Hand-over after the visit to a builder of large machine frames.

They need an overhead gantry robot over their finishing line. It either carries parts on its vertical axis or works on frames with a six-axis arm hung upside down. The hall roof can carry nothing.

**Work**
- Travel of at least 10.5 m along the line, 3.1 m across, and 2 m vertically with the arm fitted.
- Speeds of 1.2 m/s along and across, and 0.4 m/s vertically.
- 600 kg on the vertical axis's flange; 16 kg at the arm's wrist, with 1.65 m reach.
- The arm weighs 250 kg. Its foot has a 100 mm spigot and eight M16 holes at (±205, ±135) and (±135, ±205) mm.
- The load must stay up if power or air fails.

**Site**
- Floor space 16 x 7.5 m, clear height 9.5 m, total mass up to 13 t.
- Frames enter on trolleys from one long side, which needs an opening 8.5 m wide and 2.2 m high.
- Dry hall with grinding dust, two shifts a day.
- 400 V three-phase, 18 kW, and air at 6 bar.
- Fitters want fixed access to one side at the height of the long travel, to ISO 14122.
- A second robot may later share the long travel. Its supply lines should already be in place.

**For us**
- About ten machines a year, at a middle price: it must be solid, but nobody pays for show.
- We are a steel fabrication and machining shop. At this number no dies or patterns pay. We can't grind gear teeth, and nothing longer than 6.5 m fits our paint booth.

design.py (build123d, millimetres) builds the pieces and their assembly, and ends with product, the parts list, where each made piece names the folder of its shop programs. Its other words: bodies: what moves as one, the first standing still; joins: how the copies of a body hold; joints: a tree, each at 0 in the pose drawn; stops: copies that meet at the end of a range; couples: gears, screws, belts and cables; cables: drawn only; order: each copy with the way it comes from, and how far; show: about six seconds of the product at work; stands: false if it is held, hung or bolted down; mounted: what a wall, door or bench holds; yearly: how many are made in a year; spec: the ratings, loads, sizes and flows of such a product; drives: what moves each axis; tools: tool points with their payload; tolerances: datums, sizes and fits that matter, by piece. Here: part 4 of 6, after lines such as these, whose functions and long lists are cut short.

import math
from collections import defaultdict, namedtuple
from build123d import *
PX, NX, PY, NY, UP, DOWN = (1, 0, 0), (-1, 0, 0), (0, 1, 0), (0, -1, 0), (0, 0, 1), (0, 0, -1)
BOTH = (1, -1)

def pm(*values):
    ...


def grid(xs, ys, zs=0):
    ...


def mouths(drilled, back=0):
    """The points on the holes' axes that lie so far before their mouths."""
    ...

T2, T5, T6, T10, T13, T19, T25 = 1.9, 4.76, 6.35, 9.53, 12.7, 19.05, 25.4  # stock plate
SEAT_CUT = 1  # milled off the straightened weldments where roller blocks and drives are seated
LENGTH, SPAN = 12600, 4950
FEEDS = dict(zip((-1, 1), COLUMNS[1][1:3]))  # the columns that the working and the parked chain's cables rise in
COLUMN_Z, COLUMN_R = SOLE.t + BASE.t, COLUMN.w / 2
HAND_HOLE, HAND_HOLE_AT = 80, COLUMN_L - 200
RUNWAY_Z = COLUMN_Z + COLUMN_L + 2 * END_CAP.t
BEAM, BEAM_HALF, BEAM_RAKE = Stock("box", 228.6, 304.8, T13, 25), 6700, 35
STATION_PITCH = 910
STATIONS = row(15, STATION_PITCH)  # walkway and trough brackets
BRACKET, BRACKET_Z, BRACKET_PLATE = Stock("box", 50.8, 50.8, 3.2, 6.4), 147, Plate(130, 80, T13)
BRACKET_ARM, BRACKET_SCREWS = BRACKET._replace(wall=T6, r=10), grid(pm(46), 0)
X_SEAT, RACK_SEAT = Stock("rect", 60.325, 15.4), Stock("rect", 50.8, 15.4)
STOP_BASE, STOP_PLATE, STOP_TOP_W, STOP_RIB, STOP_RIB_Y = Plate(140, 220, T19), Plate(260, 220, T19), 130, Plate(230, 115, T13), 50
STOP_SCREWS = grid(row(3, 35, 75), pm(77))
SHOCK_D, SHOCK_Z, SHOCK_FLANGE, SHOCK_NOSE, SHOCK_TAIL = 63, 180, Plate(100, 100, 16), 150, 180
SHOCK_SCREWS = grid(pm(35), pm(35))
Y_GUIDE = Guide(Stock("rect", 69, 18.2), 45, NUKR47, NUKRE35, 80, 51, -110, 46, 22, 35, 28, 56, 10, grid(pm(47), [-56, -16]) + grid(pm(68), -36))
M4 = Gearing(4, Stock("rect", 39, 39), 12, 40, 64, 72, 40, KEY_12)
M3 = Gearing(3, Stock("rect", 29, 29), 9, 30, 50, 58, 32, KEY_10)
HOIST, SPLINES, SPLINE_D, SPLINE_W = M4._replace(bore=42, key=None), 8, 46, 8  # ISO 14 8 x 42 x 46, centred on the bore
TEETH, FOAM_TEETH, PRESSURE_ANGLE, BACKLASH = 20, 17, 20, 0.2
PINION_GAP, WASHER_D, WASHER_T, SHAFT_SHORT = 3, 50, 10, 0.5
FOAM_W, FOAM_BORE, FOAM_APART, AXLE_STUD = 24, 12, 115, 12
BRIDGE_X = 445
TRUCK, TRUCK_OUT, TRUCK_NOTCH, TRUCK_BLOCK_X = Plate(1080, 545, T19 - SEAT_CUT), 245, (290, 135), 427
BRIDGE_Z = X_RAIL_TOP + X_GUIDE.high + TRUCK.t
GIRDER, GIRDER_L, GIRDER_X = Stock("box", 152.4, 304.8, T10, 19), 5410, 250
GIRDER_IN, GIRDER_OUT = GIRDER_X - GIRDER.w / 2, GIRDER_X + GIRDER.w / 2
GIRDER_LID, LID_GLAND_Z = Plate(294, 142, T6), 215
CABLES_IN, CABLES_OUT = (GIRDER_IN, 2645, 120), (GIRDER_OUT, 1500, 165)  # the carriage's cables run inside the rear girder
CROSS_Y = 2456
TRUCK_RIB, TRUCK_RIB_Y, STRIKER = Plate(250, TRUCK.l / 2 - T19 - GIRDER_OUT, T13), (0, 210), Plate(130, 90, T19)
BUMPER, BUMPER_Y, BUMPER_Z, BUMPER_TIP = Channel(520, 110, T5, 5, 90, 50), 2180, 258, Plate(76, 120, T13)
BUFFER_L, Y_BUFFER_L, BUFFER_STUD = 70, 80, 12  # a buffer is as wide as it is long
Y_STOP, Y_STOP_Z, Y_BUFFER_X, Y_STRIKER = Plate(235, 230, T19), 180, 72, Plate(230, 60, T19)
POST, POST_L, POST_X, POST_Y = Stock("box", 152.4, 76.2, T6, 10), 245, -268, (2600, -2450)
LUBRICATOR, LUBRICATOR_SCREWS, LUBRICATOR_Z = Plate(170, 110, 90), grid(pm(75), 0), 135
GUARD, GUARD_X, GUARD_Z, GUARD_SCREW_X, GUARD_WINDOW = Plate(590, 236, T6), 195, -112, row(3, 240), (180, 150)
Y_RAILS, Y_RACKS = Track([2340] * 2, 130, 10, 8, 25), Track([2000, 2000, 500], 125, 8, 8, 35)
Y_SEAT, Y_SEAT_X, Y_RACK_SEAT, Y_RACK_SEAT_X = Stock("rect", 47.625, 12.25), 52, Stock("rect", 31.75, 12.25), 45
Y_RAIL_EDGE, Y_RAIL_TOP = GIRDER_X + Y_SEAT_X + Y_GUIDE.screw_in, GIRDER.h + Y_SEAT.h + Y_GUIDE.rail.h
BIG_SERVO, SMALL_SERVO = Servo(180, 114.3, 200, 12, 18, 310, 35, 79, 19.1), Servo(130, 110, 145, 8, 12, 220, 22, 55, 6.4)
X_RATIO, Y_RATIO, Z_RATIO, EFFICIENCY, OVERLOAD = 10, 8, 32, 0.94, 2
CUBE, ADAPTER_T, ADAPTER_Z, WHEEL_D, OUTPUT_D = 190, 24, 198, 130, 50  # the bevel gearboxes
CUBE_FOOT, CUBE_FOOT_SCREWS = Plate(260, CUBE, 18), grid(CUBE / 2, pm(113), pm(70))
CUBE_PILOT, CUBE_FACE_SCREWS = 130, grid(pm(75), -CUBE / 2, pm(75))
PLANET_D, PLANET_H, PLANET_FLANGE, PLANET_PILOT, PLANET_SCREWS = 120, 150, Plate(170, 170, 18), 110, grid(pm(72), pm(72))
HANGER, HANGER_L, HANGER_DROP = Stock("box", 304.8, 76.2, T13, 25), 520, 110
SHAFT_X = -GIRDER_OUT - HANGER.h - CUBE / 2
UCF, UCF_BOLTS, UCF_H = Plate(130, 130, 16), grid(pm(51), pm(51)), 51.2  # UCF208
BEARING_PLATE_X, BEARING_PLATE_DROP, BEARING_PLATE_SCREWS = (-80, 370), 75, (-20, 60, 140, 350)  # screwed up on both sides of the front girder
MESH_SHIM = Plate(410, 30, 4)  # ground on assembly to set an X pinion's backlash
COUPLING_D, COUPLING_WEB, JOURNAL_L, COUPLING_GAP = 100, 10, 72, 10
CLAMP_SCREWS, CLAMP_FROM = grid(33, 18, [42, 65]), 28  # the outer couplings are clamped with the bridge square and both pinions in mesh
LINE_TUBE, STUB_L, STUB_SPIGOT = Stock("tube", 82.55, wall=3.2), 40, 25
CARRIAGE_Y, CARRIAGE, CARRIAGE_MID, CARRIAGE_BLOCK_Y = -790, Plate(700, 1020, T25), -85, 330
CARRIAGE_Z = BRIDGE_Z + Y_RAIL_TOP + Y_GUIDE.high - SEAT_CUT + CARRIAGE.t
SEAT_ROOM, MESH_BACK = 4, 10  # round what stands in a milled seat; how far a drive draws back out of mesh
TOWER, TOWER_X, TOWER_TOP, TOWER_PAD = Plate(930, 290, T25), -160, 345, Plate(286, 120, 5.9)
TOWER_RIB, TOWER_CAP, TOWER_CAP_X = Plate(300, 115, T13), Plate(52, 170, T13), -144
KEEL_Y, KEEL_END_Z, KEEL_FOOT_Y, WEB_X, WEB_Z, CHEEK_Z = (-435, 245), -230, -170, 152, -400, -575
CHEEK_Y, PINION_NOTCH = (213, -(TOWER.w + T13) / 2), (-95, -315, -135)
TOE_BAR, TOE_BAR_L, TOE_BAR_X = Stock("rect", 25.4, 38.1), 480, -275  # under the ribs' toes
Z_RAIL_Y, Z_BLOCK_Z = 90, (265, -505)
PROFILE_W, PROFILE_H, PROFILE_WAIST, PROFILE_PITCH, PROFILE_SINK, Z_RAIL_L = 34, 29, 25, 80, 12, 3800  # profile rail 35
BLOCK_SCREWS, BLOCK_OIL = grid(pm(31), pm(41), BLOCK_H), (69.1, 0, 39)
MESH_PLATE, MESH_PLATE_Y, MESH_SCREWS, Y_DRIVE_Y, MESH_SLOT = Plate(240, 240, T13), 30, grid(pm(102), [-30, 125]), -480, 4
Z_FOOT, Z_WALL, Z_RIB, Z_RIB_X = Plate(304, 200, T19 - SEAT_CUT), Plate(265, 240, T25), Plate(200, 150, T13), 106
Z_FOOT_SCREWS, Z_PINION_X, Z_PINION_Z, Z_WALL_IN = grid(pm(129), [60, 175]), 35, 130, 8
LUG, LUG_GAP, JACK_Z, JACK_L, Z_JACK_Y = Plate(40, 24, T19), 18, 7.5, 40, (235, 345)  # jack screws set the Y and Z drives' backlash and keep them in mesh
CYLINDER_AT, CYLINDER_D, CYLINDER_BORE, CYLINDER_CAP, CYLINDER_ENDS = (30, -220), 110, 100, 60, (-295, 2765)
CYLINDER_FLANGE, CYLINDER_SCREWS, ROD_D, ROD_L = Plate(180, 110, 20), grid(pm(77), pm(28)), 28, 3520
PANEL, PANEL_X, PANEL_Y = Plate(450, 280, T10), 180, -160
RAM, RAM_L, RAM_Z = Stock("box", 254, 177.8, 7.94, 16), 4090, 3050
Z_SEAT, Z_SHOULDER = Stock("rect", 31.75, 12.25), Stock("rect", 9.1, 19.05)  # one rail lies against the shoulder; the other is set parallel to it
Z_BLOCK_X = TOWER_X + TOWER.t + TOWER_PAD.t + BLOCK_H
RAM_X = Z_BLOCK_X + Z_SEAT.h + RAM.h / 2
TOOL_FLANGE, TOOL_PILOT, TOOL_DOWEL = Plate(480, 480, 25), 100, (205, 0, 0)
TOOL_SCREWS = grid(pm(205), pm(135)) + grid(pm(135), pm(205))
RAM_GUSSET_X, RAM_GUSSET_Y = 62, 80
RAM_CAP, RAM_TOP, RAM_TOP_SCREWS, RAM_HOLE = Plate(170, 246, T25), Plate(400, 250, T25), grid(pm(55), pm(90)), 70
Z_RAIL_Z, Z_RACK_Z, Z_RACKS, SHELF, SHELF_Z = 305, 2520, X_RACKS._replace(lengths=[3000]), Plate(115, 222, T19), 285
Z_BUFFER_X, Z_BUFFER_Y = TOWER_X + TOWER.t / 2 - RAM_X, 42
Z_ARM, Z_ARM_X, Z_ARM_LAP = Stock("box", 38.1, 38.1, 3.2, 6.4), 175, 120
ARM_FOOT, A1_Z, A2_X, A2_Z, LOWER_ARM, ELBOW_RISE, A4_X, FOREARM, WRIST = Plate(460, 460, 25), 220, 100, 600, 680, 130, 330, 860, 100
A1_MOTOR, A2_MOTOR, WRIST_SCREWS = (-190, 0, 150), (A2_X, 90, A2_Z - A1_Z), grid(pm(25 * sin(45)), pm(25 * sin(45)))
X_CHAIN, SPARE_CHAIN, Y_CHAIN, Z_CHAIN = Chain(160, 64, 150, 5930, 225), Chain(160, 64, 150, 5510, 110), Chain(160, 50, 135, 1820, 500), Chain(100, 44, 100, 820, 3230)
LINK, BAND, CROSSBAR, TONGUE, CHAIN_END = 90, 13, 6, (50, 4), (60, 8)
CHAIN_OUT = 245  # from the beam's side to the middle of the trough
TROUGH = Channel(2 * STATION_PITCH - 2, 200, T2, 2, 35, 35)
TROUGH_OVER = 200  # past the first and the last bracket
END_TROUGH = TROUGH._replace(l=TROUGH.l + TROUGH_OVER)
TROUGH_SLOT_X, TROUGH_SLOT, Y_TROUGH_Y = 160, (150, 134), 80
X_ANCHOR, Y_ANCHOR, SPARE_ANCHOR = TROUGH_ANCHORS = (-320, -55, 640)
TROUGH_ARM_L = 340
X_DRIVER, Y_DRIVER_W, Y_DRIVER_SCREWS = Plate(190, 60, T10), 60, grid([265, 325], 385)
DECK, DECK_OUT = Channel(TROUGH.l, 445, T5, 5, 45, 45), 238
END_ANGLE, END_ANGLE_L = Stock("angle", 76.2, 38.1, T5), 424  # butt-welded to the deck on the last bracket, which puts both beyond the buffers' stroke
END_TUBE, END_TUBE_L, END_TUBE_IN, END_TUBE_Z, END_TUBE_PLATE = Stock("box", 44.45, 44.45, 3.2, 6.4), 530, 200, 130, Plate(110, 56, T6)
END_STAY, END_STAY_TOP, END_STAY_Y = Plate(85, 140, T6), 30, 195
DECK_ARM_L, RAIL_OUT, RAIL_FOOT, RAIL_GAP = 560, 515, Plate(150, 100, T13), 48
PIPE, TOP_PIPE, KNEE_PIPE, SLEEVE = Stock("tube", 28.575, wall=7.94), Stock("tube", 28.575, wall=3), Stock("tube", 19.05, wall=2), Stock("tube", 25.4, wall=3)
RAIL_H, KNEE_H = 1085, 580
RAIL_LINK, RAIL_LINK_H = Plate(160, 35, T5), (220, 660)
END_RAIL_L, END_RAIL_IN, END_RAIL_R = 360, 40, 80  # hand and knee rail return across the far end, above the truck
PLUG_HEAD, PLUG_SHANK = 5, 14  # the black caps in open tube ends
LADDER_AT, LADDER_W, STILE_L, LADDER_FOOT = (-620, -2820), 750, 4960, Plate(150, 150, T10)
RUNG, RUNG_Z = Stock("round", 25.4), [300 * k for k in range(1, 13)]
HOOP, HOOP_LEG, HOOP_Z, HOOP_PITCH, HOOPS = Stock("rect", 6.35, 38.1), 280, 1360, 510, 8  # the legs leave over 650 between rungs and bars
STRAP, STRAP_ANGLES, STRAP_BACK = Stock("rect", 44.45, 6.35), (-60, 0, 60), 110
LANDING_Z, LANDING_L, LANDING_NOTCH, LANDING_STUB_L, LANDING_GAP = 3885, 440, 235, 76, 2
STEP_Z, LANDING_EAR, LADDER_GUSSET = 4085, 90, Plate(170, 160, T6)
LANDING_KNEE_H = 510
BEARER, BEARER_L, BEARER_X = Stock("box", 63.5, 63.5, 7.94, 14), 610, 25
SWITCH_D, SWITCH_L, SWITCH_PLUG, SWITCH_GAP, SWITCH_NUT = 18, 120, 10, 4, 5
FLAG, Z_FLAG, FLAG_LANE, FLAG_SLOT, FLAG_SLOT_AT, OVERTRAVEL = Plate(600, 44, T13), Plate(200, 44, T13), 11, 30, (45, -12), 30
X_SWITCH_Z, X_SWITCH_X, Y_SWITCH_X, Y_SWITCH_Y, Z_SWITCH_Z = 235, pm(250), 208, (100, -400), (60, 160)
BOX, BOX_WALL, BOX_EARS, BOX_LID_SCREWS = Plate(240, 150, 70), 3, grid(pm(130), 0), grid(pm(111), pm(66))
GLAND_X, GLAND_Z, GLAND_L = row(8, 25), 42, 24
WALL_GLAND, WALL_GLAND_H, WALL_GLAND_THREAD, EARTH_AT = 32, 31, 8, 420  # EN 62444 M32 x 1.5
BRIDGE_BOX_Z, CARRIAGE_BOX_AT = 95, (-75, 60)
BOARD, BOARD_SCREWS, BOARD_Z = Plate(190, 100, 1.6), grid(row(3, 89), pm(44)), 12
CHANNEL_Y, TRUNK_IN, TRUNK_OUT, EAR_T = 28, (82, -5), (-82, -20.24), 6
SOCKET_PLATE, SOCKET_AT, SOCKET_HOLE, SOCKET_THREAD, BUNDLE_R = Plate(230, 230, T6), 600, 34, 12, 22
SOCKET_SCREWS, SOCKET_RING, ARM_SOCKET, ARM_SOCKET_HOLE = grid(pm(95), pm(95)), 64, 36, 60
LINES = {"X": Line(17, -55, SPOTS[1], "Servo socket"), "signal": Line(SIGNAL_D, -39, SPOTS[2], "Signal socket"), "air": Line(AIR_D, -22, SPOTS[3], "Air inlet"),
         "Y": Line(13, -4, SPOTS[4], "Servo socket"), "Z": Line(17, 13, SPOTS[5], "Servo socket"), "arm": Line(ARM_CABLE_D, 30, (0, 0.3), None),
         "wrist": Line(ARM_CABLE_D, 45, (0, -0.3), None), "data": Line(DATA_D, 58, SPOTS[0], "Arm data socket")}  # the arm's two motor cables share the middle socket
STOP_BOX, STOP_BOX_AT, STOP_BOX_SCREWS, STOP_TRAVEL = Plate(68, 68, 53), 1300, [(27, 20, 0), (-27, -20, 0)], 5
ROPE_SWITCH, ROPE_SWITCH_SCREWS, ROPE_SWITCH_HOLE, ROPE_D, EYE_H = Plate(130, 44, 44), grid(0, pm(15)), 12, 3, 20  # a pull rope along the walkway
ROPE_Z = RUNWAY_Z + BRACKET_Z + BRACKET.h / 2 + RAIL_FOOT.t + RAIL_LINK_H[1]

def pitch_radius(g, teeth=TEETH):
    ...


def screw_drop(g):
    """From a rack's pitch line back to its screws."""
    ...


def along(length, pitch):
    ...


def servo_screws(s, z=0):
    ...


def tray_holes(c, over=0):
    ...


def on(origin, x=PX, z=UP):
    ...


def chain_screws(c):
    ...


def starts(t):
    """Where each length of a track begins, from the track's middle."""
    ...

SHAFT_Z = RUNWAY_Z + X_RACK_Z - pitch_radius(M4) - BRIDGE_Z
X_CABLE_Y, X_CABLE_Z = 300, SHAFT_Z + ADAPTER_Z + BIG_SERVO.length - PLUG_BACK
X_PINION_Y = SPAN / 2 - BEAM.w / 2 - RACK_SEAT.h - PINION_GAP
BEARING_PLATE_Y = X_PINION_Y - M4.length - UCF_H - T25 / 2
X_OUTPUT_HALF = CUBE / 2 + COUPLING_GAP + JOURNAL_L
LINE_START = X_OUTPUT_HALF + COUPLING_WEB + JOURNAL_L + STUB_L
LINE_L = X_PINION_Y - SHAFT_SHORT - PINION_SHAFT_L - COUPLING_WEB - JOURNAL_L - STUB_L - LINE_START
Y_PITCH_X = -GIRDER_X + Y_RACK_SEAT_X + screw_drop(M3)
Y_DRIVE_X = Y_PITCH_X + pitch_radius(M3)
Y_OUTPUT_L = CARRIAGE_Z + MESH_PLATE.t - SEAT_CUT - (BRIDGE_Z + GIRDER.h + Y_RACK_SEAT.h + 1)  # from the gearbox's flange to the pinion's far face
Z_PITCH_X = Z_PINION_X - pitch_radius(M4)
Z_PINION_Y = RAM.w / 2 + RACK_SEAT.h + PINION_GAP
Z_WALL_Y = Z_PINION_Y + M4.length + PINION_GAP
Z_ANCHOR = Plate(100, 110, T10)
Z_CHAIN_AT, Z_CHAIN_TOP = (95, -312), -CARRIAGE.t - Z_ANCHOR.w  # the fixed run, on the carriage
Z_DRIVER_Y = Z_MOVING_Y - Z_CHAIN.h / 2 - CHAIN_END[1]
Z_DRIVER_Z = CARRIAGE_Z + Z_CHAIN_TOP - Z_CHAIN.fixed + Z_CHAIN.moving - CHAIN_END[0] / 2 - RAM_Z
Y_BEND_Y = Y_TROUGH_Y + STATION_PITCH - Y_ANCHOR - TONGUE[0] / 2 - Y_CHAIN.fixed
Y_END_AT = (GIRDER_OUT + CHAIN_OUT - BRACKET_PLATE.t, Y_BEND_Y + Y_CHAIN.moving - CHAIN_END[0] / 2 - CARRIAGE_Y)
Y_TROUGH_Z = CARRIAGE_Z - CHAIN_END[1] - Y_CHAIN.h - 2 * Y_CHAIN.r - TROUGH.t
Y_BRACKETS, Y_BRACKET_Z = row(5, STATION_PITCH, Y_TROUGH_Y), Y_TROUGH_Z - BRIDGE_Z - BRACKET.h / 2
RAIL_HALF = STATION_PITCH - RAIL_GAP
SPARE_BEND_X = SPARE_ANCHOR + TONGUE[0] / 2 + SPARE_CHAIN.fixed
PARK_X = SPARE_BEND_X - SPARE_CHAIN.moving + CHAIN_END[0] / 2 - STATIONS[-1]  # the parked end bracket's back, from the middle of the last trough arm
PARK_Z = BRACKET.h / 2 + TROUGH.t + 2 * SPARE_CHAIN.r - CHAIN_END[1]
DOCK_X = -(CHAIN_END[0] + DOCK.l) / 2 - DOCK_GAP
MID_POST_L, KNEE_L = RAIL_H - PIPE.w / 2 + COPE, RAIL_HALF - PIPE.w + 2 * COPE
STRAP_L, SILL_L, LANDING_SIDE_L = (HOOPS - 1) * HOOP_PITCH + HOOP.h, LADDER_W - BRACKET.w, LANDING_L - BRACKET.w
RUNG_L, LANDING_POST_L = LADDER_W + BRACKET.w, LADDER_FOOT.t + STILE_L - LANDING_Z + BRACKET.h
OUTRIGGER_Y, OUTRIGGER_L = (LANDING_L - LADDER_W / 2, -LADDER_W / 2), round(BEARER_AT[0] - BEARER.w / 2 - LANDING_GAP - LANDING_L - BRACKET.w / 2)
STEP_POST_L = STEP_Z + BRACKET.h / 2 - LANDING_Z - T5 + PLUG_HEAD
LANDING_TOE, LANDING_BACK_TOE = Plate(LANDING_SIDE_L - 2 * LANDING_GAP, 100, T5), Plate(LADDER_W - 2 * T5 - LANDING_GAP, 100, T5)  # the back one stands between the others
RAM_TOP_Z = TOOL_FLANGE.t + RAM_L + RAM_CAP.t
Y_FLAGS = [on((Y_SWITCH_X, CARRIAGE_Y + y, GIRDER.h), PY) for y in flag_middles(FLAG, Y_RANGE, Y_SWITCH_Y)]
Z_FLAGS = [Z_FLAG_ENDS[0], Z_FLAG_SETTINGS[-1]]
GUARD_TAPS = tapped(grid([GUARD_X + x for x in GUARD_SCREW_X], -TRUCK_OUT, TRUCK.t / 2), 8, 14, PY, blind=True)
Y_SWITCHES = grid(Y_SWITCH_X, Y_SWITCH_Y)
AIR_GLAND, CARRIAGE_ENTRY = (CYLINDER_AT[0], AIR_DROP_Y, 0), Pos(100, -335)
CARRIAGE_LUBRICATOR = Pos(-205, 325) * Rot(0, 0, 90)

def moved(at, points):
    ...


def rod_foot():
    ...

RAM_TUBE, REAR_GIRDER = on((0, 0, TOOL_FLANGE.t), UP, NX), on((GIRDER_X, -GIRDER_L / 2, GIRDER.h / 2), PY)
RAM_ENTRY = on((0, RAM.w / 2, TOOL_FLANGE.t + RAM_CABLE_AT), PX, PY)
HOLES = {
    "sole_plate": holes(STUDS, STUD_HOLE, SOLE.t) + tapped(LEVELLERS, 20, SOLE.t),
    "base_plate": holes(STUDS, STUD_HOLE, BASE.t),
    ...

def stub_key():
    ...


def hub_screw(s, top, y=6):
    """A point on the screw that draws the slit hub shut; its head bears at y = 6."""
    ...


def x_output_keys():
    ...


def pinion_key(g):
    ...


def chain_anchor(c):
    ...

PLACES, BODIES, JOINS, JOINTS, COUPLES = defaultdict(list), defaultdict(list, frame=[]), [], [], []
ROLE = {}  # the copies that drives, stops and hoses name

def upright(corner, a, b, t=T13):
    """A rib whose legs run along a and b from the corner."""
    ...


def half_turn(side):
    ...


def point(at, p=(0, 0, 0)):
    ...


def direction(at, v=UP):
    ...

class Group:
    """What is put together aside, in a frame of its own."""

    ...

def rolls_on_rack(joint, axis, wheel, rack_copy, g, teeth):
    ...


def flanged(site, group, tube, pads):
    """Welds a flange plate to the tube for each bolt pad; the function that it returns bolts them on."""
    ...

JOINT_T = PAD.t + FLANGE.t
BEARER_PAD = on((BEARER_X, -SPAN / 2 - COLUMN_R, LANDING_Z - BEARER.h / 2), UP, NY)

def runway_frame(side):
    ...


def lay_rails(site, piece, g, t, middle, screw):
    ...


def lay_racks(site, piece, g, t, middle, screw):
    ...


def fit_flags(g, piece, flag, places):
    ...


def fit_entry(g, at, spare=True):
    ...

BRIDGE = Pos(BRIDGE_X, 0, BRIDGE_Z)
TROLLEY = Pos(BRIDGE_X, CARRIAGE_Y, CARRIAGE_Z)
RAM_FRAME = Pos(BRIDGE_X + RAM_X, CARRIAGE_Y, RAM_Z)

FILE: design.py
TROUGH_Y, TROUGH_Z = SPAN / 2 + BEAM.w / 2 + CHAIN_OUT, RUNWAY_Z + BRACKET_Z + BRACKET.h / 2
X_BEND = Pos(LENGTH / 2 + X_ANCHOR - TONGUE[0] / 2 - X_CHAIN.fixed, TROUGH_Y, TROUGH_Z + TROUGH.t + X_CHAIN.h / 2 + X_CHAIN.r)
SPARE_BEND = on((LENGTH / 2 + SPARE_BEND_X, TROUGH_Y, X_BEND.position.Z), NX)
PARKED = runway_frame(1) * Pos(STATIONS[-1] + PARK_X, BEAM.w / 2 + CHAIN_OUT, BRACKET_Z + PARK_Z)
Y_BEND = on((BRIDGE_X + Y_END_AT[0], Y_BEND_Y, CARRIAGE_Z - CHAIN_END[1] - Y_CHAIN.h / 2 - Y_CHAIN.r), PY)
Z_BEND = TROLLEY * on((Z_CHAIN_AT[0], Z_CHAIN_AT[1] - Z_CHAIN.r, Z_CHAIN_TOP - Z_CHAIN.fixed), UP, NY)
LUBRICATORS = [BRIDGE * on((POST_X + POST.h / 2, y, GIRDER.h + LUBRICATOR_Z), UP, PX) for y in POST_Y] + [TROLLEY * CARRIAGE_LUBRICATOR]
BRIDGE_BOX = BRIDGE * on((0, CROSS_Y + GIRDER.w / 2, BRIDGE_BOX_Z), NX, PY)
CARRIAGE_BOX = TROLLEY * on((PANEL_X + PANEL.t, PANEL_Y + CARRIAGE_BOX_AT[0], PANEL.w / 2 + CARRIAGE_BOX_AT[1]), NY, PX)
FEED_FACES = {s: on((x + COLUMN_R, SPAN / 2, COLUMN_Z), UP, PX) for s, x in FEEDS.items()}


def chain_end(bend, c):
    return bend * Pos(c.moving - CHAIN_END[0] / 2, 0, c.r + c.h / 2 + CHAIN_END[1])


def weld_bridge():
    g = Group("bridge", BRIDGE, "bridge")
    front = g.put("Front girder", on((-GIRDER_X, -GIRDER_L / 2, GIRDER.h / 2), PY))
    cross = dict(zip(BOTH, g.put("Cross member", [half_turn(s) * Pos(-GIRDER_IN, CROSS_Y, GIRDER.h / 2) for s in BOTH], PX, to=front)))
    rear = g.put("Rear girder", REAR_GIRDER, PX, to=list(cross.values()))
    girders, trucks = {-1: front, 1: rear}, {}
    for side in BOTH:
        out = (0, side, 0)
        trucks[side] = g.put("Guide truck plate" if side > 0 else "Floating truck plate", Pos(0, side * SPAN / 2, -TRUCK.t), DOWN, to=front + rear)
        for s in BOTH:
            lid = g.put("Girder lid", on((s * GIRDER_X, side * GIRDER_L / 2, GIRDER.h / 2), UP, out), out, to=girders[s])
            ribs = g.put("Truck rib", [upright((s * GIRDER_OUT, side * (SPAN / 2 + y), 0), UP, (s, 0, 0)) for y in TRUCK_RIB_Y], to=trucks[side] + girders[s])
            ROLE["striker", side, s], = g.put("Striker", on((s * (TRUCK.l / 2 - STRIKER.t), side * SPAN / 2, STRIKER.l / 2), UP, (s, 0, 0)), to=trucks[side] + ribs[:1])
        if side > 0:
            x, _, z = (BRIDGE.inverse() * chain_end(X_BEND, X_CHAIN)).position
            g.put("X chain driver", on((x, GIRDER_L / 2 + GIRDER_LID.t + X_DRIVER.l / 2, z), PY), PY, to=lid)
        back = side * (CROSS_Y - GIRDER.w / 2)
        stop = g.put("Y stop plate", on((0, back, Y_STOP_Z + Y_STOP.l / 2), UP, (0, -side, 0)), to=[cross[side]])
        g.put("Gusset", [upright((x, back, GIRDER.h), out, UP) for x in pm(Y_BUFFER_X)], to=stop + [cross[side]])
        arm = g.put("Bumper arm", on((GIRDER_OUT, side * BUMPER_Y, BUMPER_Z), PX, DOWN), PX, to=rear)
        g.put("Bumper tip", on((GIRDER_OUT + BUMPER.l, side * BUMPER_Y, BUMPER_Z - BUMPER.h1 / 2), UP, PX), PX, to=arm)
    for y in POST_Y:
        post = g.put("Lubricator post", on((POST_X, y, GIRDER.h), UP, PX), to=front)
        g.put("Post lid", on((POST_X, y, GIRDER.h + POST_L), PY), to=post)
    g.put("Trough arm", [Pos(GIRDER_OUT, y, Y_BRACKET_Z) for y in Y_BRACKETS], PX, to=rear)
    g.put("Gearbox hanger", on((-GIRDER_OUT - HANGER.h / 2, 0, SHAFT_Z - HANGER_DROP), UP, NX), NX, to=front)
    for s in BOTH:
        g.put("Y seat", on((s * (GIRDER_X + Y_SEAT_X), starts(Y_RAILS)[0], GIRDER.h + Y_SEAT.h / 2), PY), to=girders[s])
    g.put("Y rack seat", on((Y_RACK_SEAT_X - GIRDER_X, starts(Y_RACKS)[0], GIRDER.h + Y_RACK_SEAT.h / 2), PY), to=front)
    rail = Y_GUIDE.rail
    rails = [lay_rails(g, "Y rail", Y_GUIDE, Y_RAILS, half_turn(s) * on((rail.w / 2 - Y_RAIL_EDGE, 0, Y_RAIL_TOP - rail.h / 2), PY), "Cap screw M10x30")[::s][0] for s in BOTH]
    racks = lay_racks(g, "Y rack", M3, Y_RACKS, on((Y_PITCH_X, 0, GIRDER.h + Y_RACK_SEAT.h + M3.rack.w / 2), PY, PX), "Cap screw M8x30")
    fit_flags(g, "Switch flag", FLAG, Y_FLAGS)
    for side in BOTH:
        face, z = side * (CROSS_Y - GIRDER.w / 2 - Y_STOP.t), CARRIAGE_Z - Y_BUFFER_L / 2 - BRIDGE_Z
        ROLE["Y buffer", side], _ = g.put("Y buffer", [on((x, face, z), PX, (0, -side, 0)) for x in pm(Y_BUFFER_X)], (0, -side, 0), 50)
    g.put("Buffer", [on((GIRDER_OUT + BUMPER.l + BUMPER_TIP.t, y, BUMPER_Z - BUMPER.h1 / 2), UP, PX) for y in pm(BUMPER_Y)], PX, 50)
    for s, side in ((-1, 1), (1, 1), (1, -1)):  # the fourth lid's hole stays open for drawing in cables
        g.put("Cable gland", on((s * GIRDER_X, side * (GIRDER_L / 2 + GIRDER_LID.t), LID_GLAND_Z), UP, (0, side, 0)), (0, side, 0), 50)
    g.put("Cable gland", on((-GIRDER_OUT, X_CABLE_Y, X_CABLE_Z), UP, NX), NX, 50)
    for p, way in ((CABLES_IN, NX), (CABLES_OUT, PX)):
        g.put("Girder grommet", on(p, UP, way), way, 50)
    return g, trucks, rails, racks[0]


def gear_unit(g, axis, servo, housing, output, flange, ratio, way=UP, plug=PX):
    """A gearbox, and the servo on it with its plug turned that way."""
    rotor, shaft, size = f"{axis} rotor", f"{axis} pinion", "Large" if servo is BIG_SERVO else "Small"
    _, fast, slow = g.unit([(f"{axis} gearbox", housing), (f"{axis} gearbox input", housing, rotor), (f"{axis} gearbox output", output, shaft)], way)
    seat = housing * on((0, 0, flange), plug)
    ROLE[axis] = g.unit([(f"{size} servo stator", seat), (f"{size} servo rotor", seat, rotor)])
    g.screw("Cap screw M6x16", moved(housing, hub_screw(servo, flange)), PY, rotor, (0, servo.flange / 2, 0))
    JOINS.append([ROLE[axis][1], fast, "clamp"])
    g.screw("Cap screw M12x40" if servo is BIG_SERVO else "Cap screw M8x25", moved(seat, servo_screws(servo, servo.lug)))
    g.hinge(shaft, output)
    g.hinge(rotor, seat)
    COUPLES.append({"follows": rotor, "drive": shaft, "ratio": ratio, "between": [fast, slow], "unit": True})


def set_key(g, gearing, place, body):
    return g.put(f"Key {gearing.key.w}x{gearing.key.h}", place * Pos(0, 0, gearing.bore / 2 - gearing.key.shaft), direction(place), 20, body=body)


def key_on_pinion(g, axis, gearing, at):
    body, out = f"{axis} pinion", direction(at, DOWN)
    if gearing.key:
        set_key(g, gearing, at * pinion_key(gearing), body)
    wheel, = g.put({M4: "Large pinion", M3: "Small pinion", HOIST: "Hoist pinion"}[gearing], at, out, 150, body=body)
    g.put("End washer", at * Rot(180, 0, 0), out, 50, body=body)
    g.screw("Shaft end screw, thread lock", moved(at, [(0, 0, -WASHER_T)]), out, body)
    return wheel


def foam_pinion(g, joint, axis, gearing, rack_copy, face, way):
    at = g.mesh(rack_copy, gearing, FOAM_TEETH, tuple(Vector(face) + Vector(way) * (gearing.width - FOAM_W) / 2), way)
    size = "Large" if gearing is M4 else "Small"
    _, wheel = g.unit([(f"{size} greasing axle", at), (f"{size} greasing pinion", at, joint)], tuple(-Vector(way)), 100)
    g.hinge(joint, at)
    rolls_on_rack(joint, axis, wheel, rack_copy, gearing, FOAM_TEETH)


def foam_shift(g):
    return pitch_radius(g) - pitch_radius(g, FOAM_TEETH)


def hang_x_drive(site, racks):
    g = Group("X drive", BRIDGE, "bridge")
    centre, body = Pos(SHAFT_X, 0, SHAFT_Z), "X pinion"
    output = centre * on((0, 0, 0), UP, NY)
    gear_unit(g, "X", BIG_SERVO, centre, output, ADAPTER_Z, X_RATIO, plug=PY)
    for place in x_output_keys():
        set_key(g, M4, output * place, body)
    for side in BOTH:
        out, inward, name = (0, side, 0), (0, -side, 0), "chain side" if side > 0 else "walkway side"
        wheel_at = g.mesh(racks[side], M4, TEETH, (SHAFT_X, side * X_PINION_Y, SHAFT_Z), inward)
        g.put("Coupling", centre * on((0, side * (X_OUTPUT_HALF + COUPLING_WEB / 2), 0), UP, out), out, 200, body=body)
        line = Group(name + " line shaft", BRIDGE, body)
        tube = line.put("Line shaft tube", centre * on((0, side * LINE_START, 0), out))
        stubs = [centre * on((0, side * LINE_START, 0), UP, inward), centre * on((0, side * (LINE_START + LINE_L), 0), UP, out)]
        for stub in stubs:
            line.put("Shaft stub", stub, direction(stub), 100, to=tube)
        for stub in stubs:
            set_key(line, M4, stub * stub_key(), body)
        g.fit(line, (0, 200 * side, 0))
        hub = stubs[1] * Pos(0, 0, STUB_L + JOURNAL_L + COUPLING_WEB / 2)
        coupling, = g.put("Clamp coupling", hub, out, 200, body=body)
        head = Group(name + " pinion head", BRIDGE, "bridge")
        middle = centre * Pos(0, side * BEARING_PLATE_Y)
        head.put("Bearing plate", middle * on((0, T25 / 2, 0), PX, NY))
        faces = [middle * on(Vector(way) * T25 / 2, PX, way) for way in (out, inward)]
        for face in faces:
            head.unit([("Flange bearing", face), ("Flange bearing inner ring", face, body)], direction(face), 100)
        head.screw("Bolt M14x80", moved(faces[0] * Pos(0, 0, UCF.t), UCF_BOLTS), out)
        head.put("Nut M14", [faces[1] * Pos(x, y, UCF.t) for x, y, _ in UCF_BOLTS], inward, 50)
        shaft = wheel_at * Pos(0, 0, SHAFT_SHORT)
        head.put("Pinion shaft", shaft, out, 400, to=[coupling], join="clamp", body=body)
        wheel = key_on_pinion(head, "X", M4, wheel_at)
        if side > 0:
            rolls_on_rack(body, "X", wheel, racks[side], M4, TEETH)
        greaser = middle * Pos(FOAM_APART, 0, foam_shift(M4))
        head.put("Axle post", greaser * on(Vector(out) * T25 / 2, out), out, 200)
        head.screw("Cap screw M10x40", moved(greaser, [Vector(inward) * T25 / 2]), inward)
        foam_pinion(head, f"X {name} greaser", "X", M4, racks[side], (SHAFT_X + FOAM_APART, side * X_PINION_Y, SHAFT_Z + foam_shift(M4)), inward)
        g.fit(head, (0, 200 * side, 0))
        g.screw("Cap screw M12x40", moved(hub, CLAMP_SCREWS), direction(hub, PY), body, direction(hub, (0, 50, 0)), (0, 0, -200))
    site.fit(g, (0, 0, -15), (-1000, 0, 0))
    site.screw("Cap screw M10x30", moved(BRIDGE * centre * Pos(-CUBE_FOOT.t, 0), CUBE_FOOT_SCREWS), NX, "bridge")
    site.put("Mesh shim", [BRIDGE * Pos(SHAFT_X, y, -TRUCK.t - MESH_SHIM.t) for y in pm(BEARING_PLATE_Y)], NX, 450, body="bridge")
    site.screw("Cap screw M12x45", moved(BRIDGE * Pos(SHAFT_X, 0), grid(BEARING_PLATE_SCREWS, pm(BEARING_PLATE_Y))), body="bridge")


def fit_end_stops(site):
    for side in BOTH:
        for s in BOTH:
            g = Group(f"end stop {len(PLACES['Stop base']) + 1}", Pos(LENGTH / 2 + s * (BEAM_HALF - STOP_BASE.l), side * SPAN / 2, RUNWAY_Z + BEAM.h + STOP_BASE.t) * half_turn(s))
            base = g.put("Stop base", Pos(0, 0, -STOP_BASE.t))
            plate = g.put("Stop plate", on((0, 0, 0), UP, PX), to=base)
            g.put("Stop rib", [upright((STOP_PLATE.t, y, 0), UP, PX) for y in pm(STOP_RIB_Y)], to=base + plate)
            seat = on((0, 0, SHOCK_Z), UP, NX)
            ROLE["shock", side, s], = g.put("Shock absorber", seat, NX)
            g.screw("Cap screw M10x30", moved(seat * Pos(0, 0, SHOCK_FLANGE.t), SHOCK_SCREWS), NX)
            site.fit(g, (0, 0, 800))
            site.screw("Cap screw M12x40", moved(g.at, STOP_SCREWS))


JACKS = {"Y": grid(Y_DRIVE_X + MESH_PLATE.l / 2, Y_DRIVE_Y), "Z": grid(Z_PINION_X + Z_FOOT.l / 2, Z_JACK_Y)}  # under the screws' tips

def weld_carriage():
    g = Group("carriage", TROLLEY, "carriage")
    plate = g.put("Carriage plate", Pos(0, 0, -CARRIAGE.t))
    face = on((TOWER_X, 0, 0), PY, PX)
    tower = g.put("Tower plate", face, DOWN, to=plate)
    g.put("Tower pad", [face * Pos(0, z, TOWER.t) for z in Z_BLOCK_Z], PX, 100, to=tower)
    g.put("Tower rib", [upright((TOWER_X, y, 0), UP, NX) for y in pm(Z_RAIL_Y)], to=plate + tower)
    cheeks = g.put("Tower cheek", [upright((0, y, 0), PX, UP) for y in CHEEK_Y], DOWN, to=plate + tower)
    g.put("Z chain anchor", on((Z_CHAIN_AT[0], Z_CHAIN_AT[1] + Z_CHAIN.h / 2 + Z_ANCHOR.t, Z_CHAIN_TOP + Z_ANCHOR.w / 2), PX, NY), DOWN, to=plate)
    wall = g.put("Tower end wall", upright((0, KEEL_Y[0] + T13 / 2, 0), PX, UP), DOWN, to=plate + tower)
    g.put("Tower web", on((WEB_X, 0, 0), PY, PX), DOWN, to=plate + cheeks + wall)
    g.put("Toe bar", on((TOE_BAR_X, CARRIAGE_MID - TOE_BAR_L / 2, -CARRIAGE.t - TOE_BAR.h / 2), PY), DOWN, to=plate)
    for s, z in zip(BOTH, (TOWER_TOP - TOWER.l, TOWER_TOP)):  # the buffers strike these
        ROLE["Z striker", s], = g.put("Tower cap", on((TOWER_CAP_X, 0, z), PX, (0, 0, -s)), (0, 0, -s), to=tower)
        ROLE["Y striker", s], = g.put("Y striker", on((0, CARRIAGE_MID + s * CARRIAGE.w / 2, -CARRIAGE.t - Y_STRIKER.w / 2), PX, (0, -s, 0)), DOWN, to=plate)
    g.put("Switch panel", on((PANEL_X, PANEL_Y, PANEL.w / 2), PY, PX), to=plate)
    g.put("Jack lug", [on((x + LUG_GAP, y, 0), PY, PX) for x, y, _ in JACKS["Y"] + JACKS["Z"]], to=plate)
    blocks = [on((Z_BLOCK_X, y, z), inward, NX) for z, inward in zip(sorted(Z_BLOCK_Z), (UP, DOWN)) for y in pm(Z_RAIL_Y)]
    g.put("Z rail block", blocks, PX, 100)
    g.screw("Cap screw M10x45", moved(face, mouths(HOLES["tower_plate"])), NX)
    ROLE["Z oil"] = [name for at in blocks for name in g.put("Oil fitting", at * on(BLOCK_OIL, PY, PX), direction(at, PX), max(30, -at.position.Z))]
    g.put("Cable gland", Pos(AIR_GLAND), travel=50)
    fit_entry(g, CARRIAGE_ENTRY, spare=False)
    return g, plate


def weld_ram():
    g = Group("ram", RAM_FRAME, "ram")
    flange = g.put("Tool flange", Location())
    tube = g.put("Ram tube", RAM_TUBE, to=flange)
    for s in BOTH:
        g.put("Ram gusset", [upright((s * RAM.h / 2, y, TOOL_FLANGE.t), UP, (s, 0, 0)) for y in pm(RAM_GUSSET_Y)], (s, 0, 0), to=flange + tube)
        g.put("Ram gusset", [upright((x, s * RAM.w / 2, TOOL_FLANGE.t), UP, (0, s, 0)) for x in pm(RAM_GUSSET_X)], (0, s, 0), to=flange + tube)
    g.put("Ram cap", Pos(0, 0, TOOL_FLANGE.t + RAM_L), to=tube)
    shelf = g.put("Buffer shelf", Pos(-(RAM.h + SHELF.l) / 2, 0, SHELF_Z - SHELF.t), NX, to=tube)
    g.put("Ram gusset", [upright((-RAM.h / 2, y, SHELF_Z - SHELF.t), DOWN, NX) for y in pm(Z_BUFFER_Y)], NX, to=shelf + tube)
    g.put("Z rail seat", [on((-(RAM.h + Z_SEAT.h) / 2, y, Z_RAIL_Z), UP, NX) for y in pm(Z_RAIL_Y)], NX, to=tube)
    g.put("Z rail shoulder", on((-(RAM.h + Z_SHOULDER.h) / 2, Z_RAIL_Y - (PROFILE_W + Z_SHOULDER.w) / 2, Z_RAIL_Z), UP, NX), NX, to=tube)
    g.put("Z rack seat", on((Z_PITCH_X - RAM_X - screw_drop(M4), (RAM.w + RACK_SEAT.h) / 2, Z_RACK_Z + starts(Z_RACKS)[0]), UP, PY), PY, to=tube)
    fit_flags(g, "Z switch flag", Z_FLAG, Z_FLAGS)
    rails = [on((-RAM.h / 2 - Z_SEAT.h, y, Z_RAIL_Z), UP, NX) for y in pm(Z_RAIL_Y)]
    g.put("Z rail", rails, NX)
    g.screw("Cap screw M8x25", [p for at in rails for p in moved(at, grid(along(Z_RAIL_L, PROFILE_PITCH), 0, PROFILE_H - PROFILE_SINK))], NX)
    rack_copy, = lay_racks(g, "Z rack", M4, Z_RACKS, on((Z_PITCH_X - RAM_X, RAM.w / 2 + RACK_SEAT.h + M4.rack.w / 2, Z_RACK_Z), DOWN, PX), "Cap screw M12x40")
    ROLE["Z buffer", 1], _ = g.put("Buffer", [Pos(Z_BUFFER_X, y, SHELF_Z) for y in pm(Z_BUFFER_Y)], travel=50)
    fit_entry(g, RAM_ENTRY)
    return g, rack_copy


def fit_y_drive(site, rack_copy):
    g = Group("Y drive", TROLLEY * Pos(Y_DRIVE_X, Y_DRIVE_Y, MESH_PLATE.t - SEAT_CUT), "carriage")
    g.put("Mesh plate", Pos(0, 0, -MESH_PLATE.t))
    at = g.mesh(rack_copy, M3, TEETH, (0, 0, -Y_OUTPUT_L), UP)
    gear_unit(g, "Y", SMALL_SERVO, Location(), at, PLANET_H, Y_RATIO)
    g.screw("Cap screw M10x30", moved(Pos(0, 0, PLANET_FLANGE.t), PLANET_SCREWS))
    rolls_on_rack("Y pinion", "Y", key_on_pinion(g, "Y", M3, at), rack_copy, M3, TEETH)
    foam_pinion(g, "Y greaser", "Y", M3, rack_copy, (-foam_shift(M3), FOAM_APART, -Y_OUTPUT_L), UP)
    site.fit(g, (MESH_BACK, 0, 0), (0, 0, 600))
    site.screw("Flange bolt M10x30", moved(g.at, MESH_SCREWS), body="carriage")
    set_jacks(site, "Y")


def set_jacks(site, axis):
    site.screw("Jack screw, thread lock", moved(TROLLEY * Pos(JACK_L, 0, JACK_Z), JACKS[axis]), PX, "carriage")


def fit_z_drive(site, rack_copy):
    g = Group("Z drive", TROLLEY * Pos(Z_PINION_X, 0, -SEAT_CUT), "carriage")
    foot_at, back = Pos(0, Z_WALL_Y - Z_WALL_IN), Z_WALL_Y + Z_WALL.t
    foot = g.put("Z drive foot", foot_at)
    wall = g.put("Z drive wall", on((0, Z_WALL_Y, Z_PINION_Z), UP, PY), to=foot)
    g.put("Z drive rib", [upright((x, back, Z_FOOT.t), UP, PY) for x in pm(Z_RIB_X)], to=foot + wall)
    at = g.mesh(rack_copy, M4, TEETH, (0, Z_PINION_Y, Z_PINION_Z), PY)
    gear_unit(g, "Z", BIG_SERVO, Pos(0, back + CUBE / 2, Z_PINION_Z), at, ADAPTER_Z, Z_RATIO, PY)
    g.screw("Cap screw M12x40", [(x, Z_WALL_Y, Z_PINION_Z + z) for x, _, z in CUBE_FACE_SCREWS], NY)
    rolls_on_rack("Z pinion", "Z", key_on_pinion(g, "Z", HOIST, at), rack_copy, M4, TEETH)
    foam_pinion(g, "Z greaser", "Z", M4, rack_copy, (-foam_shift(M4), Z_PINION_Y, Z_PINION_Z + FOAM_APART), PY)
    site.fit(g, (MESH_BACK, 0, 0), (0, 600, 0))
    site.screw("Flange bolt M12x40", moved(g.at * foot_at * Pos(0, 0, Z_FOOT.t), Z_FOOT_SCREWS), body="carriage")
    set_jacks(site, "Z")


def finish_ram(site):
    g = Group("ram head", RAM_FRAME * Pos(0, 0, RAM_TOP_Z), "ram")
    plate = g.put("Ram top plate", Location())
    arm = g.put("Z chain arm", on((Z_ARM_X, Z_DRIVER_Y, RAM_TOP.t + Z_ARM.h / 2), PY), to=plate)
    g.put("Z chain driver", on((Z_CHAIN_AT[0] - RAM_X, Z_DRIVER_Y, Z_DRIVER_Z - RAM_TOP_Z), PX, NY), NY, to=arm)
    ROLE["Z buffer", -1], _ = g.put("Buffer", [on((Z_BUFFER_X, y, 0), PX, DOWN) for y in pm(Z_BUFFER_Y)], DOWN, 50)
    fit_entry(g, Pos(0, 0, RAM_TOP.t))
    site.fit(g, (0, 0, 300))
    site.screw("Cap screw M12x40", moved(g.at * Pos(0, 0, RAM_TOP.t), RAM_TOP_SCREWS), body="ram")
    seat = TROLLEY * Pos(CYLINDER_AT)
    foot = RAM_FRAME * Pos(rod_foot()) * Pos(0, 0, TOOL_FLANGE.t)
    site.unit([("Counterbalance cylinder", seat, "carriage"), ("Counterbalance rod", foot, "ram")], UP, 4400)
    site.screw("Cap screw M10x40", moved(seat * Pos(0, 0, CYLINDER_FLANGE.t), CYLINDER_SCREWS), body="carriage")


ARM = RAM_FRAME * Rot(180, 0, 0)
FOREARM_Z = A2_Z + LOWER_ARM + ELBOW_RISE
ARM_AXES = [  # piece, place, axis, range, rated N m, degrees a second
    ("Arm turret", Pos(0, 0, A1_Z), UP, [-180, 180], 800, 150),
    ("Arm lower link", Pos(A2_X, 0, A2_Z), PY, [-100, 110], 1400, 150),
    ("Arm elbow", Pos(A2_X, 0, A2_Z + LOWER_ARM), PY, [-80, 65], 600, 150),
    ("Arm forearm", Pos(A2_X + A4_X, 0, FOREARM_Z), PX, [-200, 200], 60, 360),
    ("Arm wrist", Pos(A2_X + FOREARM, 0, FOREARM_Z), PY, [-120, 120], 60, 360),
    ("Arm flange", on((A2_X + FOREARM + WRIST, 0, FOREARM_Z), UP, PX), UP, [-400, 400], 30, 450),
]


def hang_arm(site):
    site.put("Flange dowel", RAM_FRAME * Pos(TOOL_DOWEL) * Pos(0, 0, -12), DOWN, 50, to=["Tool flange-1"], join="press", body="ram")
    parts = [("Arm base", ARM, "ram")]
    for k, (piece, place, axis, swing, _, _) in enumerate(ARM_AXES, 1):
        site.hinge(f"A{k}", ARM * place, axis, parts[-1][2], range=swing)
        parts.append((piece, ARM * place, f"A{k}"))
    parts += [(motor, ARM * Pos(0, 0, A1_Z) * place, "A1") for motor, place in (("Arm turret motor", Pos(A1_MOTOR)), ("Arm shoulder motor", on(A2_MOTOR, UP, PY)))]
    site.unit(parts, DOWN, 300)
    for seat in moved(ARM * Pos(0, 0, ARM_FOOT.t), TOOL_SCREWS):
        site.screw("Cap screw M16x45", [seat], DOWN, "ram")


def plug_tube(g, piece, tube, end, way):
    g.put(piece, on(end, PX if way == UP else UP, way), way, 2 * PLUG_SHANK, to=tube, join="press")


def fit_brackets(site, wall, stations, arm_piece):
    """Brackets at the stations along the wall's x; their arms stand out along its y."""
    for x in stations:
        g = Group(f"bracket {len(PLACES['Bracket plate']) + 1}", wall * Pos(x, 0))
        plate = g.put("Bracket plate", on((0, 0, 0), PX, PY))
        arm = g.put(arm_piece, on((0, BRACKET_PLATE.t, 0), PY), PY, to=plate)
        if arm_piece == "Walkway arm":
            g.put("Crush sleeve", on((0, RAIL_OUT, -BRACKET.h / 2), UP, PY), to=arm)  # keeps a post's bolt from squashing the arm
            g.put("Handrail foot", Pos(0, RAIL_OUT, BRACKET.h / 2), to=arm)
            plug_tube(g, "Bracket end cap", arm, (0, BRACKET_PLATE.t + DECK_ARM_L, 0), PY)
        elif x == STATIONS[-1]:
            stand = g.put("Parking stand", on((0, BRACKET_PLATE.t + TROUGH_ARM_L + T10, 0), PX, NY), PY, to=arm)
            g.put("Parking shelf", Pos(PARK_X, CHAIN_OUT, PARK_Z - T10), NY, to=stand)
        site.fit(g, direction(wall, (0, 900, 0)))
    site.screw("Bracket screw, thread lock", moved(wall, [(x + dx, BRACKET_PLATE.t, 0) for x in stations for dx, _, _ in BRACKET_SCREWS]), direction(wall, PY))


def screw_trays(site, c, middles, body="frame", over=0):
    site.screw("Sheet screw, thread lock", [p for at in middles for p in moved(at * Pos(-c.l / 2, 0), mouths(tray_holes(c, over), -c.t))], body=body)


def lay_troughs(site, middles, body="frame"):
    site.put("Chain trough", [at * Pos(-TROUGH.l / 2, 0) for at in middles], travel=150, body=body)
    screw_trays(site, TROUGH, middles, body)


def lay_decks(site, middles):
    """They slide in from outside, under the truck; the first one lies at the walkway's far end."""
    places, moves = [at * Pos(-DECK.l / 2, 0) for at in middles], [(0, 0, 20), (0, -700, 0)]
    g = Group("end deck", places[0])
    deck, back = g.put("Walkway deck", Location()), -END_ANGLE.w - END_STAY.t
    angle = g.put("End cross angle", on((-END_ANGLE.w, END_ANGLE_L / 2, 0), NY), NX, to=deck)
    stays = g.put("End stay", [upright((back + END_STAY.t / 2, s * END_STAY_Y, 0), (0, -s, 0), UP, END_STAY.t) for s in BOTH], NX, to=angle)
    middle = back - END_TUBE.w / 2
    tube = g.put("End cross tube", on((middle, -END_TUBE_IN, END_TUBE_Z), PY), NX, to=stays)
    g.put("End tube plate", on((middle, END_TUBE_L - END_TUBE_IN, END_TUBE_Z), PX, PY), PY, to=tube)
    site.fit(g, *moves)
    site.steps.append({"put": [site.copy("Walkway deck", at) for at in places[1:]], "path": moves})
    screw_trays(site, DECK, middles)


def lay_chain(site, name, c, bend, body, mover=None, end="Chain end"):
    parts = [site.copy(name, bend, body)] + ([site.copy(end, chain_end(bend, c), mover)] if mover else [])
    site.steps.append({"put": parts, "in_place": "threaded"})
    way = direction(bend)
    if c is Z_CHAIN:
        site.screw("Cap screw M6x16", moved(bend, chain_anchor(c)), way, body, (0, -50, 0), (-150, 0, 0), (0, 0, -600))
    else:
        site.screw("Cap screw M6x16", moved(bend, chain_anchor(c)), way, body)
        site.put("Lock nut M6", [on(p, PX, DOWN) for p in moved(bend * Pos(0, 0, -TONGUE[1] - TROUGH.t), chain_anchor(c))], DOWN, 30, body=body)
    if mover:
        site.screw("Cap screw M6x16", moved(chain_end(bend, c), grid(0, chain_screws(c), T10)), way, mover)


def fit_chains(site):
    fit_brackets(site, runway_frame(1) * Pos(0, BEAM.w / 2, BRACKET_Z), STATIONS, "Trough arm")
    lay_troughs(site, [Pos(LENGTH / 2 + x, TROUGH_Y, TROUGH_Z) for x in STATIONS[3:-2:2]])
    for s in BOTH:
        middle = Pos(LENGTH / 2 + s * STATIONS[-2], TROUGH_Y, TROUGH_Z) * half_turn(s)
        site.put("End trough", middle * Pos(-TROUGH.l / 2, 0), (s, 0, 0), END_TROUGH.l)
        screw_trays(site, TROUGH, [middle], over=TROUGH_OVER)
    lay_troughs(site, [on((BRIDGE_X + Y_END_AT[0], Y_TROUGH_Y + y, Y_TROUGH_Z), NY) for y in pm(STATION_PITCH)], "bridge")
    site.put("Edge trim", [Pos(LENGTH / 2 + x, TROUGH_Y, TROUGH_Z) for x in pm(TROUGH_SLOT_X)], travel=50)
    lay_chain(site, "X energy chain", X_CHAIN, X_BEND, "frame", "bridge")
    site.put("Chain end", PARKED * Rot(180, 0, 0), travel=100)
    site.put("Docking connector", PARKED * Pos(DOCK_X, 0), travel=100)
    site.screw("Cap screw M6x16", moved(PARKED * Pos(0, 0, -T10), mouths(HOLES["parking_shelf"])), DOWN)
    lay_chain(site, "Parked energy chain", SPARE_CHAIN, SPARE_BEND, "frame")
    site.put("Y chain driver", TROLLEY, travel=100, body="carriage")
    site.screw("Cap screw M10x30", moved(TROLLEY * Pos(0, 0, T10), Y_DRIVER_SCREWS), body="carriage")
    lay_chain(site, "Y energy chain", Y_CHAIN, Y_BEND, "bridge", "carriage", "Y chain end")
    lay_chain(site, "Z energy chain", Z_CHAIN, Z_BEND, "carriage", "ram", "Z chain end")


def fit_walkway(site):
    wall = runway_frame(-1) * Pos(0, BEAM.w / 2, BRACKET_Z)
    fit_brackets(site, wall, STATIONS, "Walkway arm")
    level = wall * Pos(0, 0, BRACKET.h / 2)
    lay_decks(site, [level * Pos(x, DECK_OUT) for x in STATIONS[1::2]])
    line = level * Pos(0, RAIL_OUT, RAIL_FOOT.t)
    for x in STATIONS[1::2]:
        g = Group(f"rail panel {len(PLACES['Handrail']) + 1}", line * Pos(x, 0))
        top = g.put("Handrail", Pos(-RAIL_HALF, 0, RAIL_H))
        post = g.put("Handrail post", on((0, 0, 0), UP, PY), DOWN, to=top)
        for s in BOTH:
            knee = g.put("Knee rail", Pos((s * RAIL_HALF - KNEE_L) / 2, 0, KNEE_H), (s, 0, 0), to=post)
            g.put("Handrail end post", on((s * RAIL_HALF, 0, 0), UP, (-s, 0, 0)), (s, 0, 0), to=top + knee)
        if x == STATIONS[1]:
            g.put("End rail", on((END_RAIL_IN - RAIL_HALF, 0, 0), NY), NY, to=top + knee)
        site.fit(g, (0, 0, 1000))
    site.screw("Bolt M16x30", moved(line, [(x + dx, 0, -RAIL_FOOT.t) for x in STATIONS[1::2] for dx in pm(RAIL_HALF)]), DOWN)
    site.screw("Bolt M16x80", moved(line, grid(STATIONS[1::2], 0, -RAIL_FOOT.t - BRACKET.h)), DOWN)
    links = [line * on(p, PX, PY) for p in grid(STATIONS[2:-1:2], PIPE.w / 2, RAIL_LINK_H)]
    site.put("Handrail link", links, NY, 100)
    site.screw("Sheet screw, thread lock", [p for at in links for p in moved(at, grid(pm(RAIL_GAP), 0, RAIL_LINK.t))], NY)
    eyes = grid(STATIONS[0] + RAIL_GAP, PIPE.w / 2, RAIL_LINK_H[1]) + grid(STATIONS[2:-1:2], PIPE.w / 2 + RAIL_LINK.t, RAIL_LINK_H[1])
    site.put("Rope eye", [line * on(p, PX, PY) for p in eyes], NY, 50)


def stand_ladder(site):
    g = Group("landing bearer")
    bearer = g.put("Landing bearer", on(point(BEARER_PAD, (0, 0, JOINT_T)), NY))
    bolt = flanged(site, g, bearer, [BEARER_PAD])
    plug_tube(g, "Bearer end cap", bearer, point(BEARER_PAD, (0, 0, JOINT_T + BEARER_L)), NY)
    site.fit(g, (0, -900, 0))
    bolt()
    g = Group("ladder", Pos(LADDER_AT))
    edge, level, top = BRACKET.w / 2, LANDING_Z - BRACKET.h / 2, LADDER_FOOT.t + STILE_L - BRACKET.h / 2
    stiles = {1: g.put("Ladder stile", on((0, LADDER_W / 2, LADDER_FOOT.t), UP, PX))}
    rungs = g.put("Ladder rung", [on((0, -RUNG_L / 2, z), PY) for z in RUNG_Z], NY, to=stiles[1])
    sill = g.put("Landing cross tube", on((0, -SILL_L / 2, level), PY), NY, to=stiles[1])
    stiles[-1] = g.put("Ladder stile", on((0, -LADDER_W / 2, LADDER_FOOT.t), UP, PX), NY, to=rungs + sill)
    sides = {}
    for s in BOTH:
        y = s * LADDER_W / 2
        g.put("Ladder foot", Pos(0, y), DOWN, to=stiles[s])
        sides[s] = g.put("Landing side tube", [Pos(edge, y, z) for z in (level, top)], PX, to=stiles[s])
        for tube, z in list(zip(sides[s], (level, top)))[:2 if s > 0 else 1]:
            g.put("Ladder gusset", upright((edge, y, z - edge), DOWN, PX), (0, s, 0), to=stiles[s] + [tube])
    knee = g.put("Landing knee rail", Pos(edge, -LADDER_W / 2, LANDING_Z + LANDING_KNEE_H), PX, to=stiles[-1])
    post = g.put("Landing post", on((LANDING_L, -LADDER_W / 2, level - edge), UP, PX), PX, to=sides[-1] + knee)
    corner = g.put("Landing stub", on((LANDING_L, LADDER_W / 2, LANDING_Z), DOWN, PX), PX, to=sides[1][:1])
    back = g.put("Landing cross tube", on((LANDING_L, -SILL_L / 2, level), PY), PX, to=post + corner)
    horn = g.put("Landing stub", on((LANDING_L, -LADDER_W / 2 - edge, level), NY), NY, to=post)
    outriggers = [g.put("Landing outrigger", Pos(LANDING_L + edge, y, level), PX, to=root)[0] for y, root in zip(OUTRIGGER_Y, (back, post))]
    floor = g.put("Landing plate", Pos(0, 0, LANDING_Z), travel=150, to=back + outriggers + [sides[s][0] for s in BOTH])
    toe_z = LANDING_Z + T5 + LANDING_TOE.w / 2
    g.put("Landing back toe plate", on((LANDING_L - edge - LANDING_GAP, 0, toe_z), PY, NX), PY, LADDER_W + 50, to=floor)  # slides in before the side plates shut its way
    for s in BOTH:
        g.put("Landing toe plate", on((LANDING_L / 2, s * LADDER_W / 2, toe_z), PX, (0, -s, 0)), (0, s, 0), 300, to=floor)
    step = g.put("Landing side tube", on((LANDING_L, -SILL_L / 2, STEP_Z), PY), PX, to=post)
    leg = g.put("Step post", on((LANDING_L, OUTRIGGER_Y[0], LANDING_Z + T5), UP, PX), PX, to=floor + step)
    hoops = g.put("Cage hoop", [Pos(-edge, 0, HOOP_Z + k * HOOP_PITCH) for k in range(HOOPS)], NX, to=stiles[1] + stiles[-1])
    centre, inside = Pos(-edge - HOOP_LEG, 0, HOOP_Z - HOOP.h / 2), (LADDER_W - HOOP.w) / 2
    bars = [centre * Rot(0, 0, a) * on((STRAP.h / 2 - math.sqrt(inside ** 2 - STRAP.w ** 2 / 4), 0, 0), UP, PX) for a in STRAP_ANGLES]
    g.put("Cage bar", bars + [centre * on((STRAP_BACK, y, 0), UP, PY) for y in pm(inside - STRAP.h / 2)], travel=3800, to=hoops)
    for tube, end, way in (*[(stiles[s], (0, s * LADDER_W / 2, top + edge), UP) for s in BOTH], (post, (LANDING_L, -LADDER_W / 2, top + edge), UP),
                           (corner, (LANDING_L, LADDER_W / 2, LANDING_Z), UP), (leg, (LANDING_L, OUTRIGGER_Y[0], LANDING_Z + T5 + STEP_POST_L), UP),
                           (sides[1][1:], (edge + LANDING_SIDE_L, LADDER_W / 2, top), PX), (horn, (LANDING_L, -LADDER_W / 2 - edge - LANDING_STUB_L, level), NY)):
        plug_tube(g, "Ladder end cap", tube, end, way)
    site.fit(g, (-1200, 0, 0))
    site.screw("Cap screw M8x16", moved(g.at * Pos(0, 0, LANDING_Z + T5), mouths(HOLES["landing_plate"])))


SWITCH_REACH = FLAG.t + SWITCH_GAP
X_SWITCHES = [on((BRIDGE_X + GUARD_X + x, -(SPAN + BEAM.w) / 2 - SWITCH_REACH, RUNWAY_Z + X_SWITCH_Z), PX, NY) for x in X_SWITCH_X]
CARRIAGE_SWITCHES = [TROLLEY * Pos(x, y, BRIDGE_Z + GIRDER.h + SWITCH_REACH - CARRIAGE_Z) for x, y, _ in Y_SWITCHES]
RAM_SWITCHES = [TROLLEY * on((RAM_X + RAM.h / 2 + SWITCH_REACH, 0, z), UP, PX) for z in Z_SWITCH_Z]
SOCKET_FACES, STOP_SEATS = ({s: face * at for s, face in FEED_FACES.items()} for at in (Pos(SOCKET_AT, 0, SOCKET_PLATE.t), Pos(STOP_BOX_AT, 0)))
ROPE_SEAT = Pos(LADDER_AT) * on((LANDING_L, (BRACKET.w - LADDER_W) / 2, ROPE_Z), PX, PY)


def socket_of(line, feed=-1):
    return SOCKET_FACES[feed] * Pos(Vector(line.spot) * (SOCKET_RING if line.socket else BUNDLE_R))


def fit_feed(site, feed):
    face, seat, button = SOCKET_FACES[feed], STOP_SEATS[feed], f"stop button {len(PLACES['Emergency stop box']) + 1}"
    site.put("Grommet", on((FEEDS[feed], SPAN / 2 + COLUMN_R, COLUMN_Z + HAND_HOLE_AT), PX, PY), PY, 50)
    site.put("Socket plate", face * Pos(0, 0, -SOCKET_PLATE.t), PX)
    site.screw("Cap screw M6x16", moved(face, SOCKET_SCREWS), PX)
    site.put("Arm socket", face, PX)
    for line in LINES.values():
        if line.socket:
            site.put(line.socket, socket_of(line, feed), PX)
    site.put("Earth stud", FEED_FACES[feed] * Pos(EARTH_AT, 0), PX)
    site.unit([("Emergency stop box", seat), ("Emergency stop button", seat, button)], PX)
    site.screw("Cap screw M4x10", moved(seat * Pos(0, 0, BOX_WALL), STOP_BOX_SCREWS), PX)
    JOINTS.append({"name": button, "type": "slide", "on": "frame", "moves": button, "at": point(seat), "axis": PX, "range": [-STOP_TRAVEL, 0]})

def fit_electrics(site):
    guard = BRIDGE * on((GUARD_X, -SPAN / 2 - TRUCK_OUT, GUARD_Z), PX, NY)
    g = Group("guard", body="bridge")
    g.put("Truck guard", guard)
    g.put("Limit switch", X_SWITCHES, PY, SWITCH_L)
    g.put("Switch nut", [at * Pos(0, 0, (at.inverse() * guard).position.Z - SWITCH_NUT) for at in X_SWITCHES], PY, SWITCH_L + 10)
    site.fit(g, (0, -150, 0), (0, 0, 900))
    site.screw("Cap screw M8x16", moved(BRIDGE * Pos(0, -SPAN / 2, -TRUCK.t), mouths(GUARD_TAPS, GUARD.t)), NY, "bridge")
    for places, wall in ((CARRIAGE_SWITCHES, TROLLEY), (RAM_SWITCHES, CARRIAGE_BOX)):
        site.put("Limit switch", places, direction(wall), SWITCH_L, body="carriage")
        site.put("Switch nut", [at * Pos(0, 0, (at.inverse() * wall).position.Z) for at in places], direction(wall), 80, body="carriage")
    for at, body in zip(LUBRICATORS, ("bridge", "bridge", "carriage")):
        site.put("Lubricator", at, travel=250, body=body)
        site.screw("Cap screw M6x16", moved(at * Pos(0, 0, EAR_T), LUBRICATOR_SCREWS), direction(at), body)
    for at, body in ((BRIDGE_BOX, "bridge"), (CARRIAGE_BOX, "carriage")):
        g = Group(body + " junction box", at, body)
        box = g.put("Junction box", Location())
        if body == "bridge":  # two channels are spare here
            g.put("Gland plug", [on(p, PX, PY) for p in grid(GLAND_X[4:6], BOX.w / 2 + GLAND_L, GLAND_Z)], PY, 30, to=box, join="press")
        g.put("Distribution board", Pos(0, 0, BOARD_Z), travel=100)
        g.screw("Cap screw M3x8", moved(Pos(0, 0, BOARD_Z + BOARD.t), BOARD_SCREWS))
        g.put("Junction box lid", Pos(0, 0, BOX.t), travel=50)
        g.screw("Cap screw M4x10", moved(Pos(0, 0, BOX.t + BOX_WALL), BOX_LID_SCREWS))
        site.fit(g, direction(at, (0, 0, 150)))
        site.screw("Cap screw M6x16", moved(at * Pos(0, 0, EAR_T), BOX_EARS), direction(at), body)
    for feed in FEEDS:
        fit_feed(site, feed)
    site.put("Rope switch", ROPE_SEAT, PY, 100)
    site.screw("Cap screw M4x10", moved(ROPE_SEAT * Pos(0, 0, BOX_WALL), ROPE_SWITCH_SCREWS), PY, None, (0, ROPE_SWITCH.t, 0))
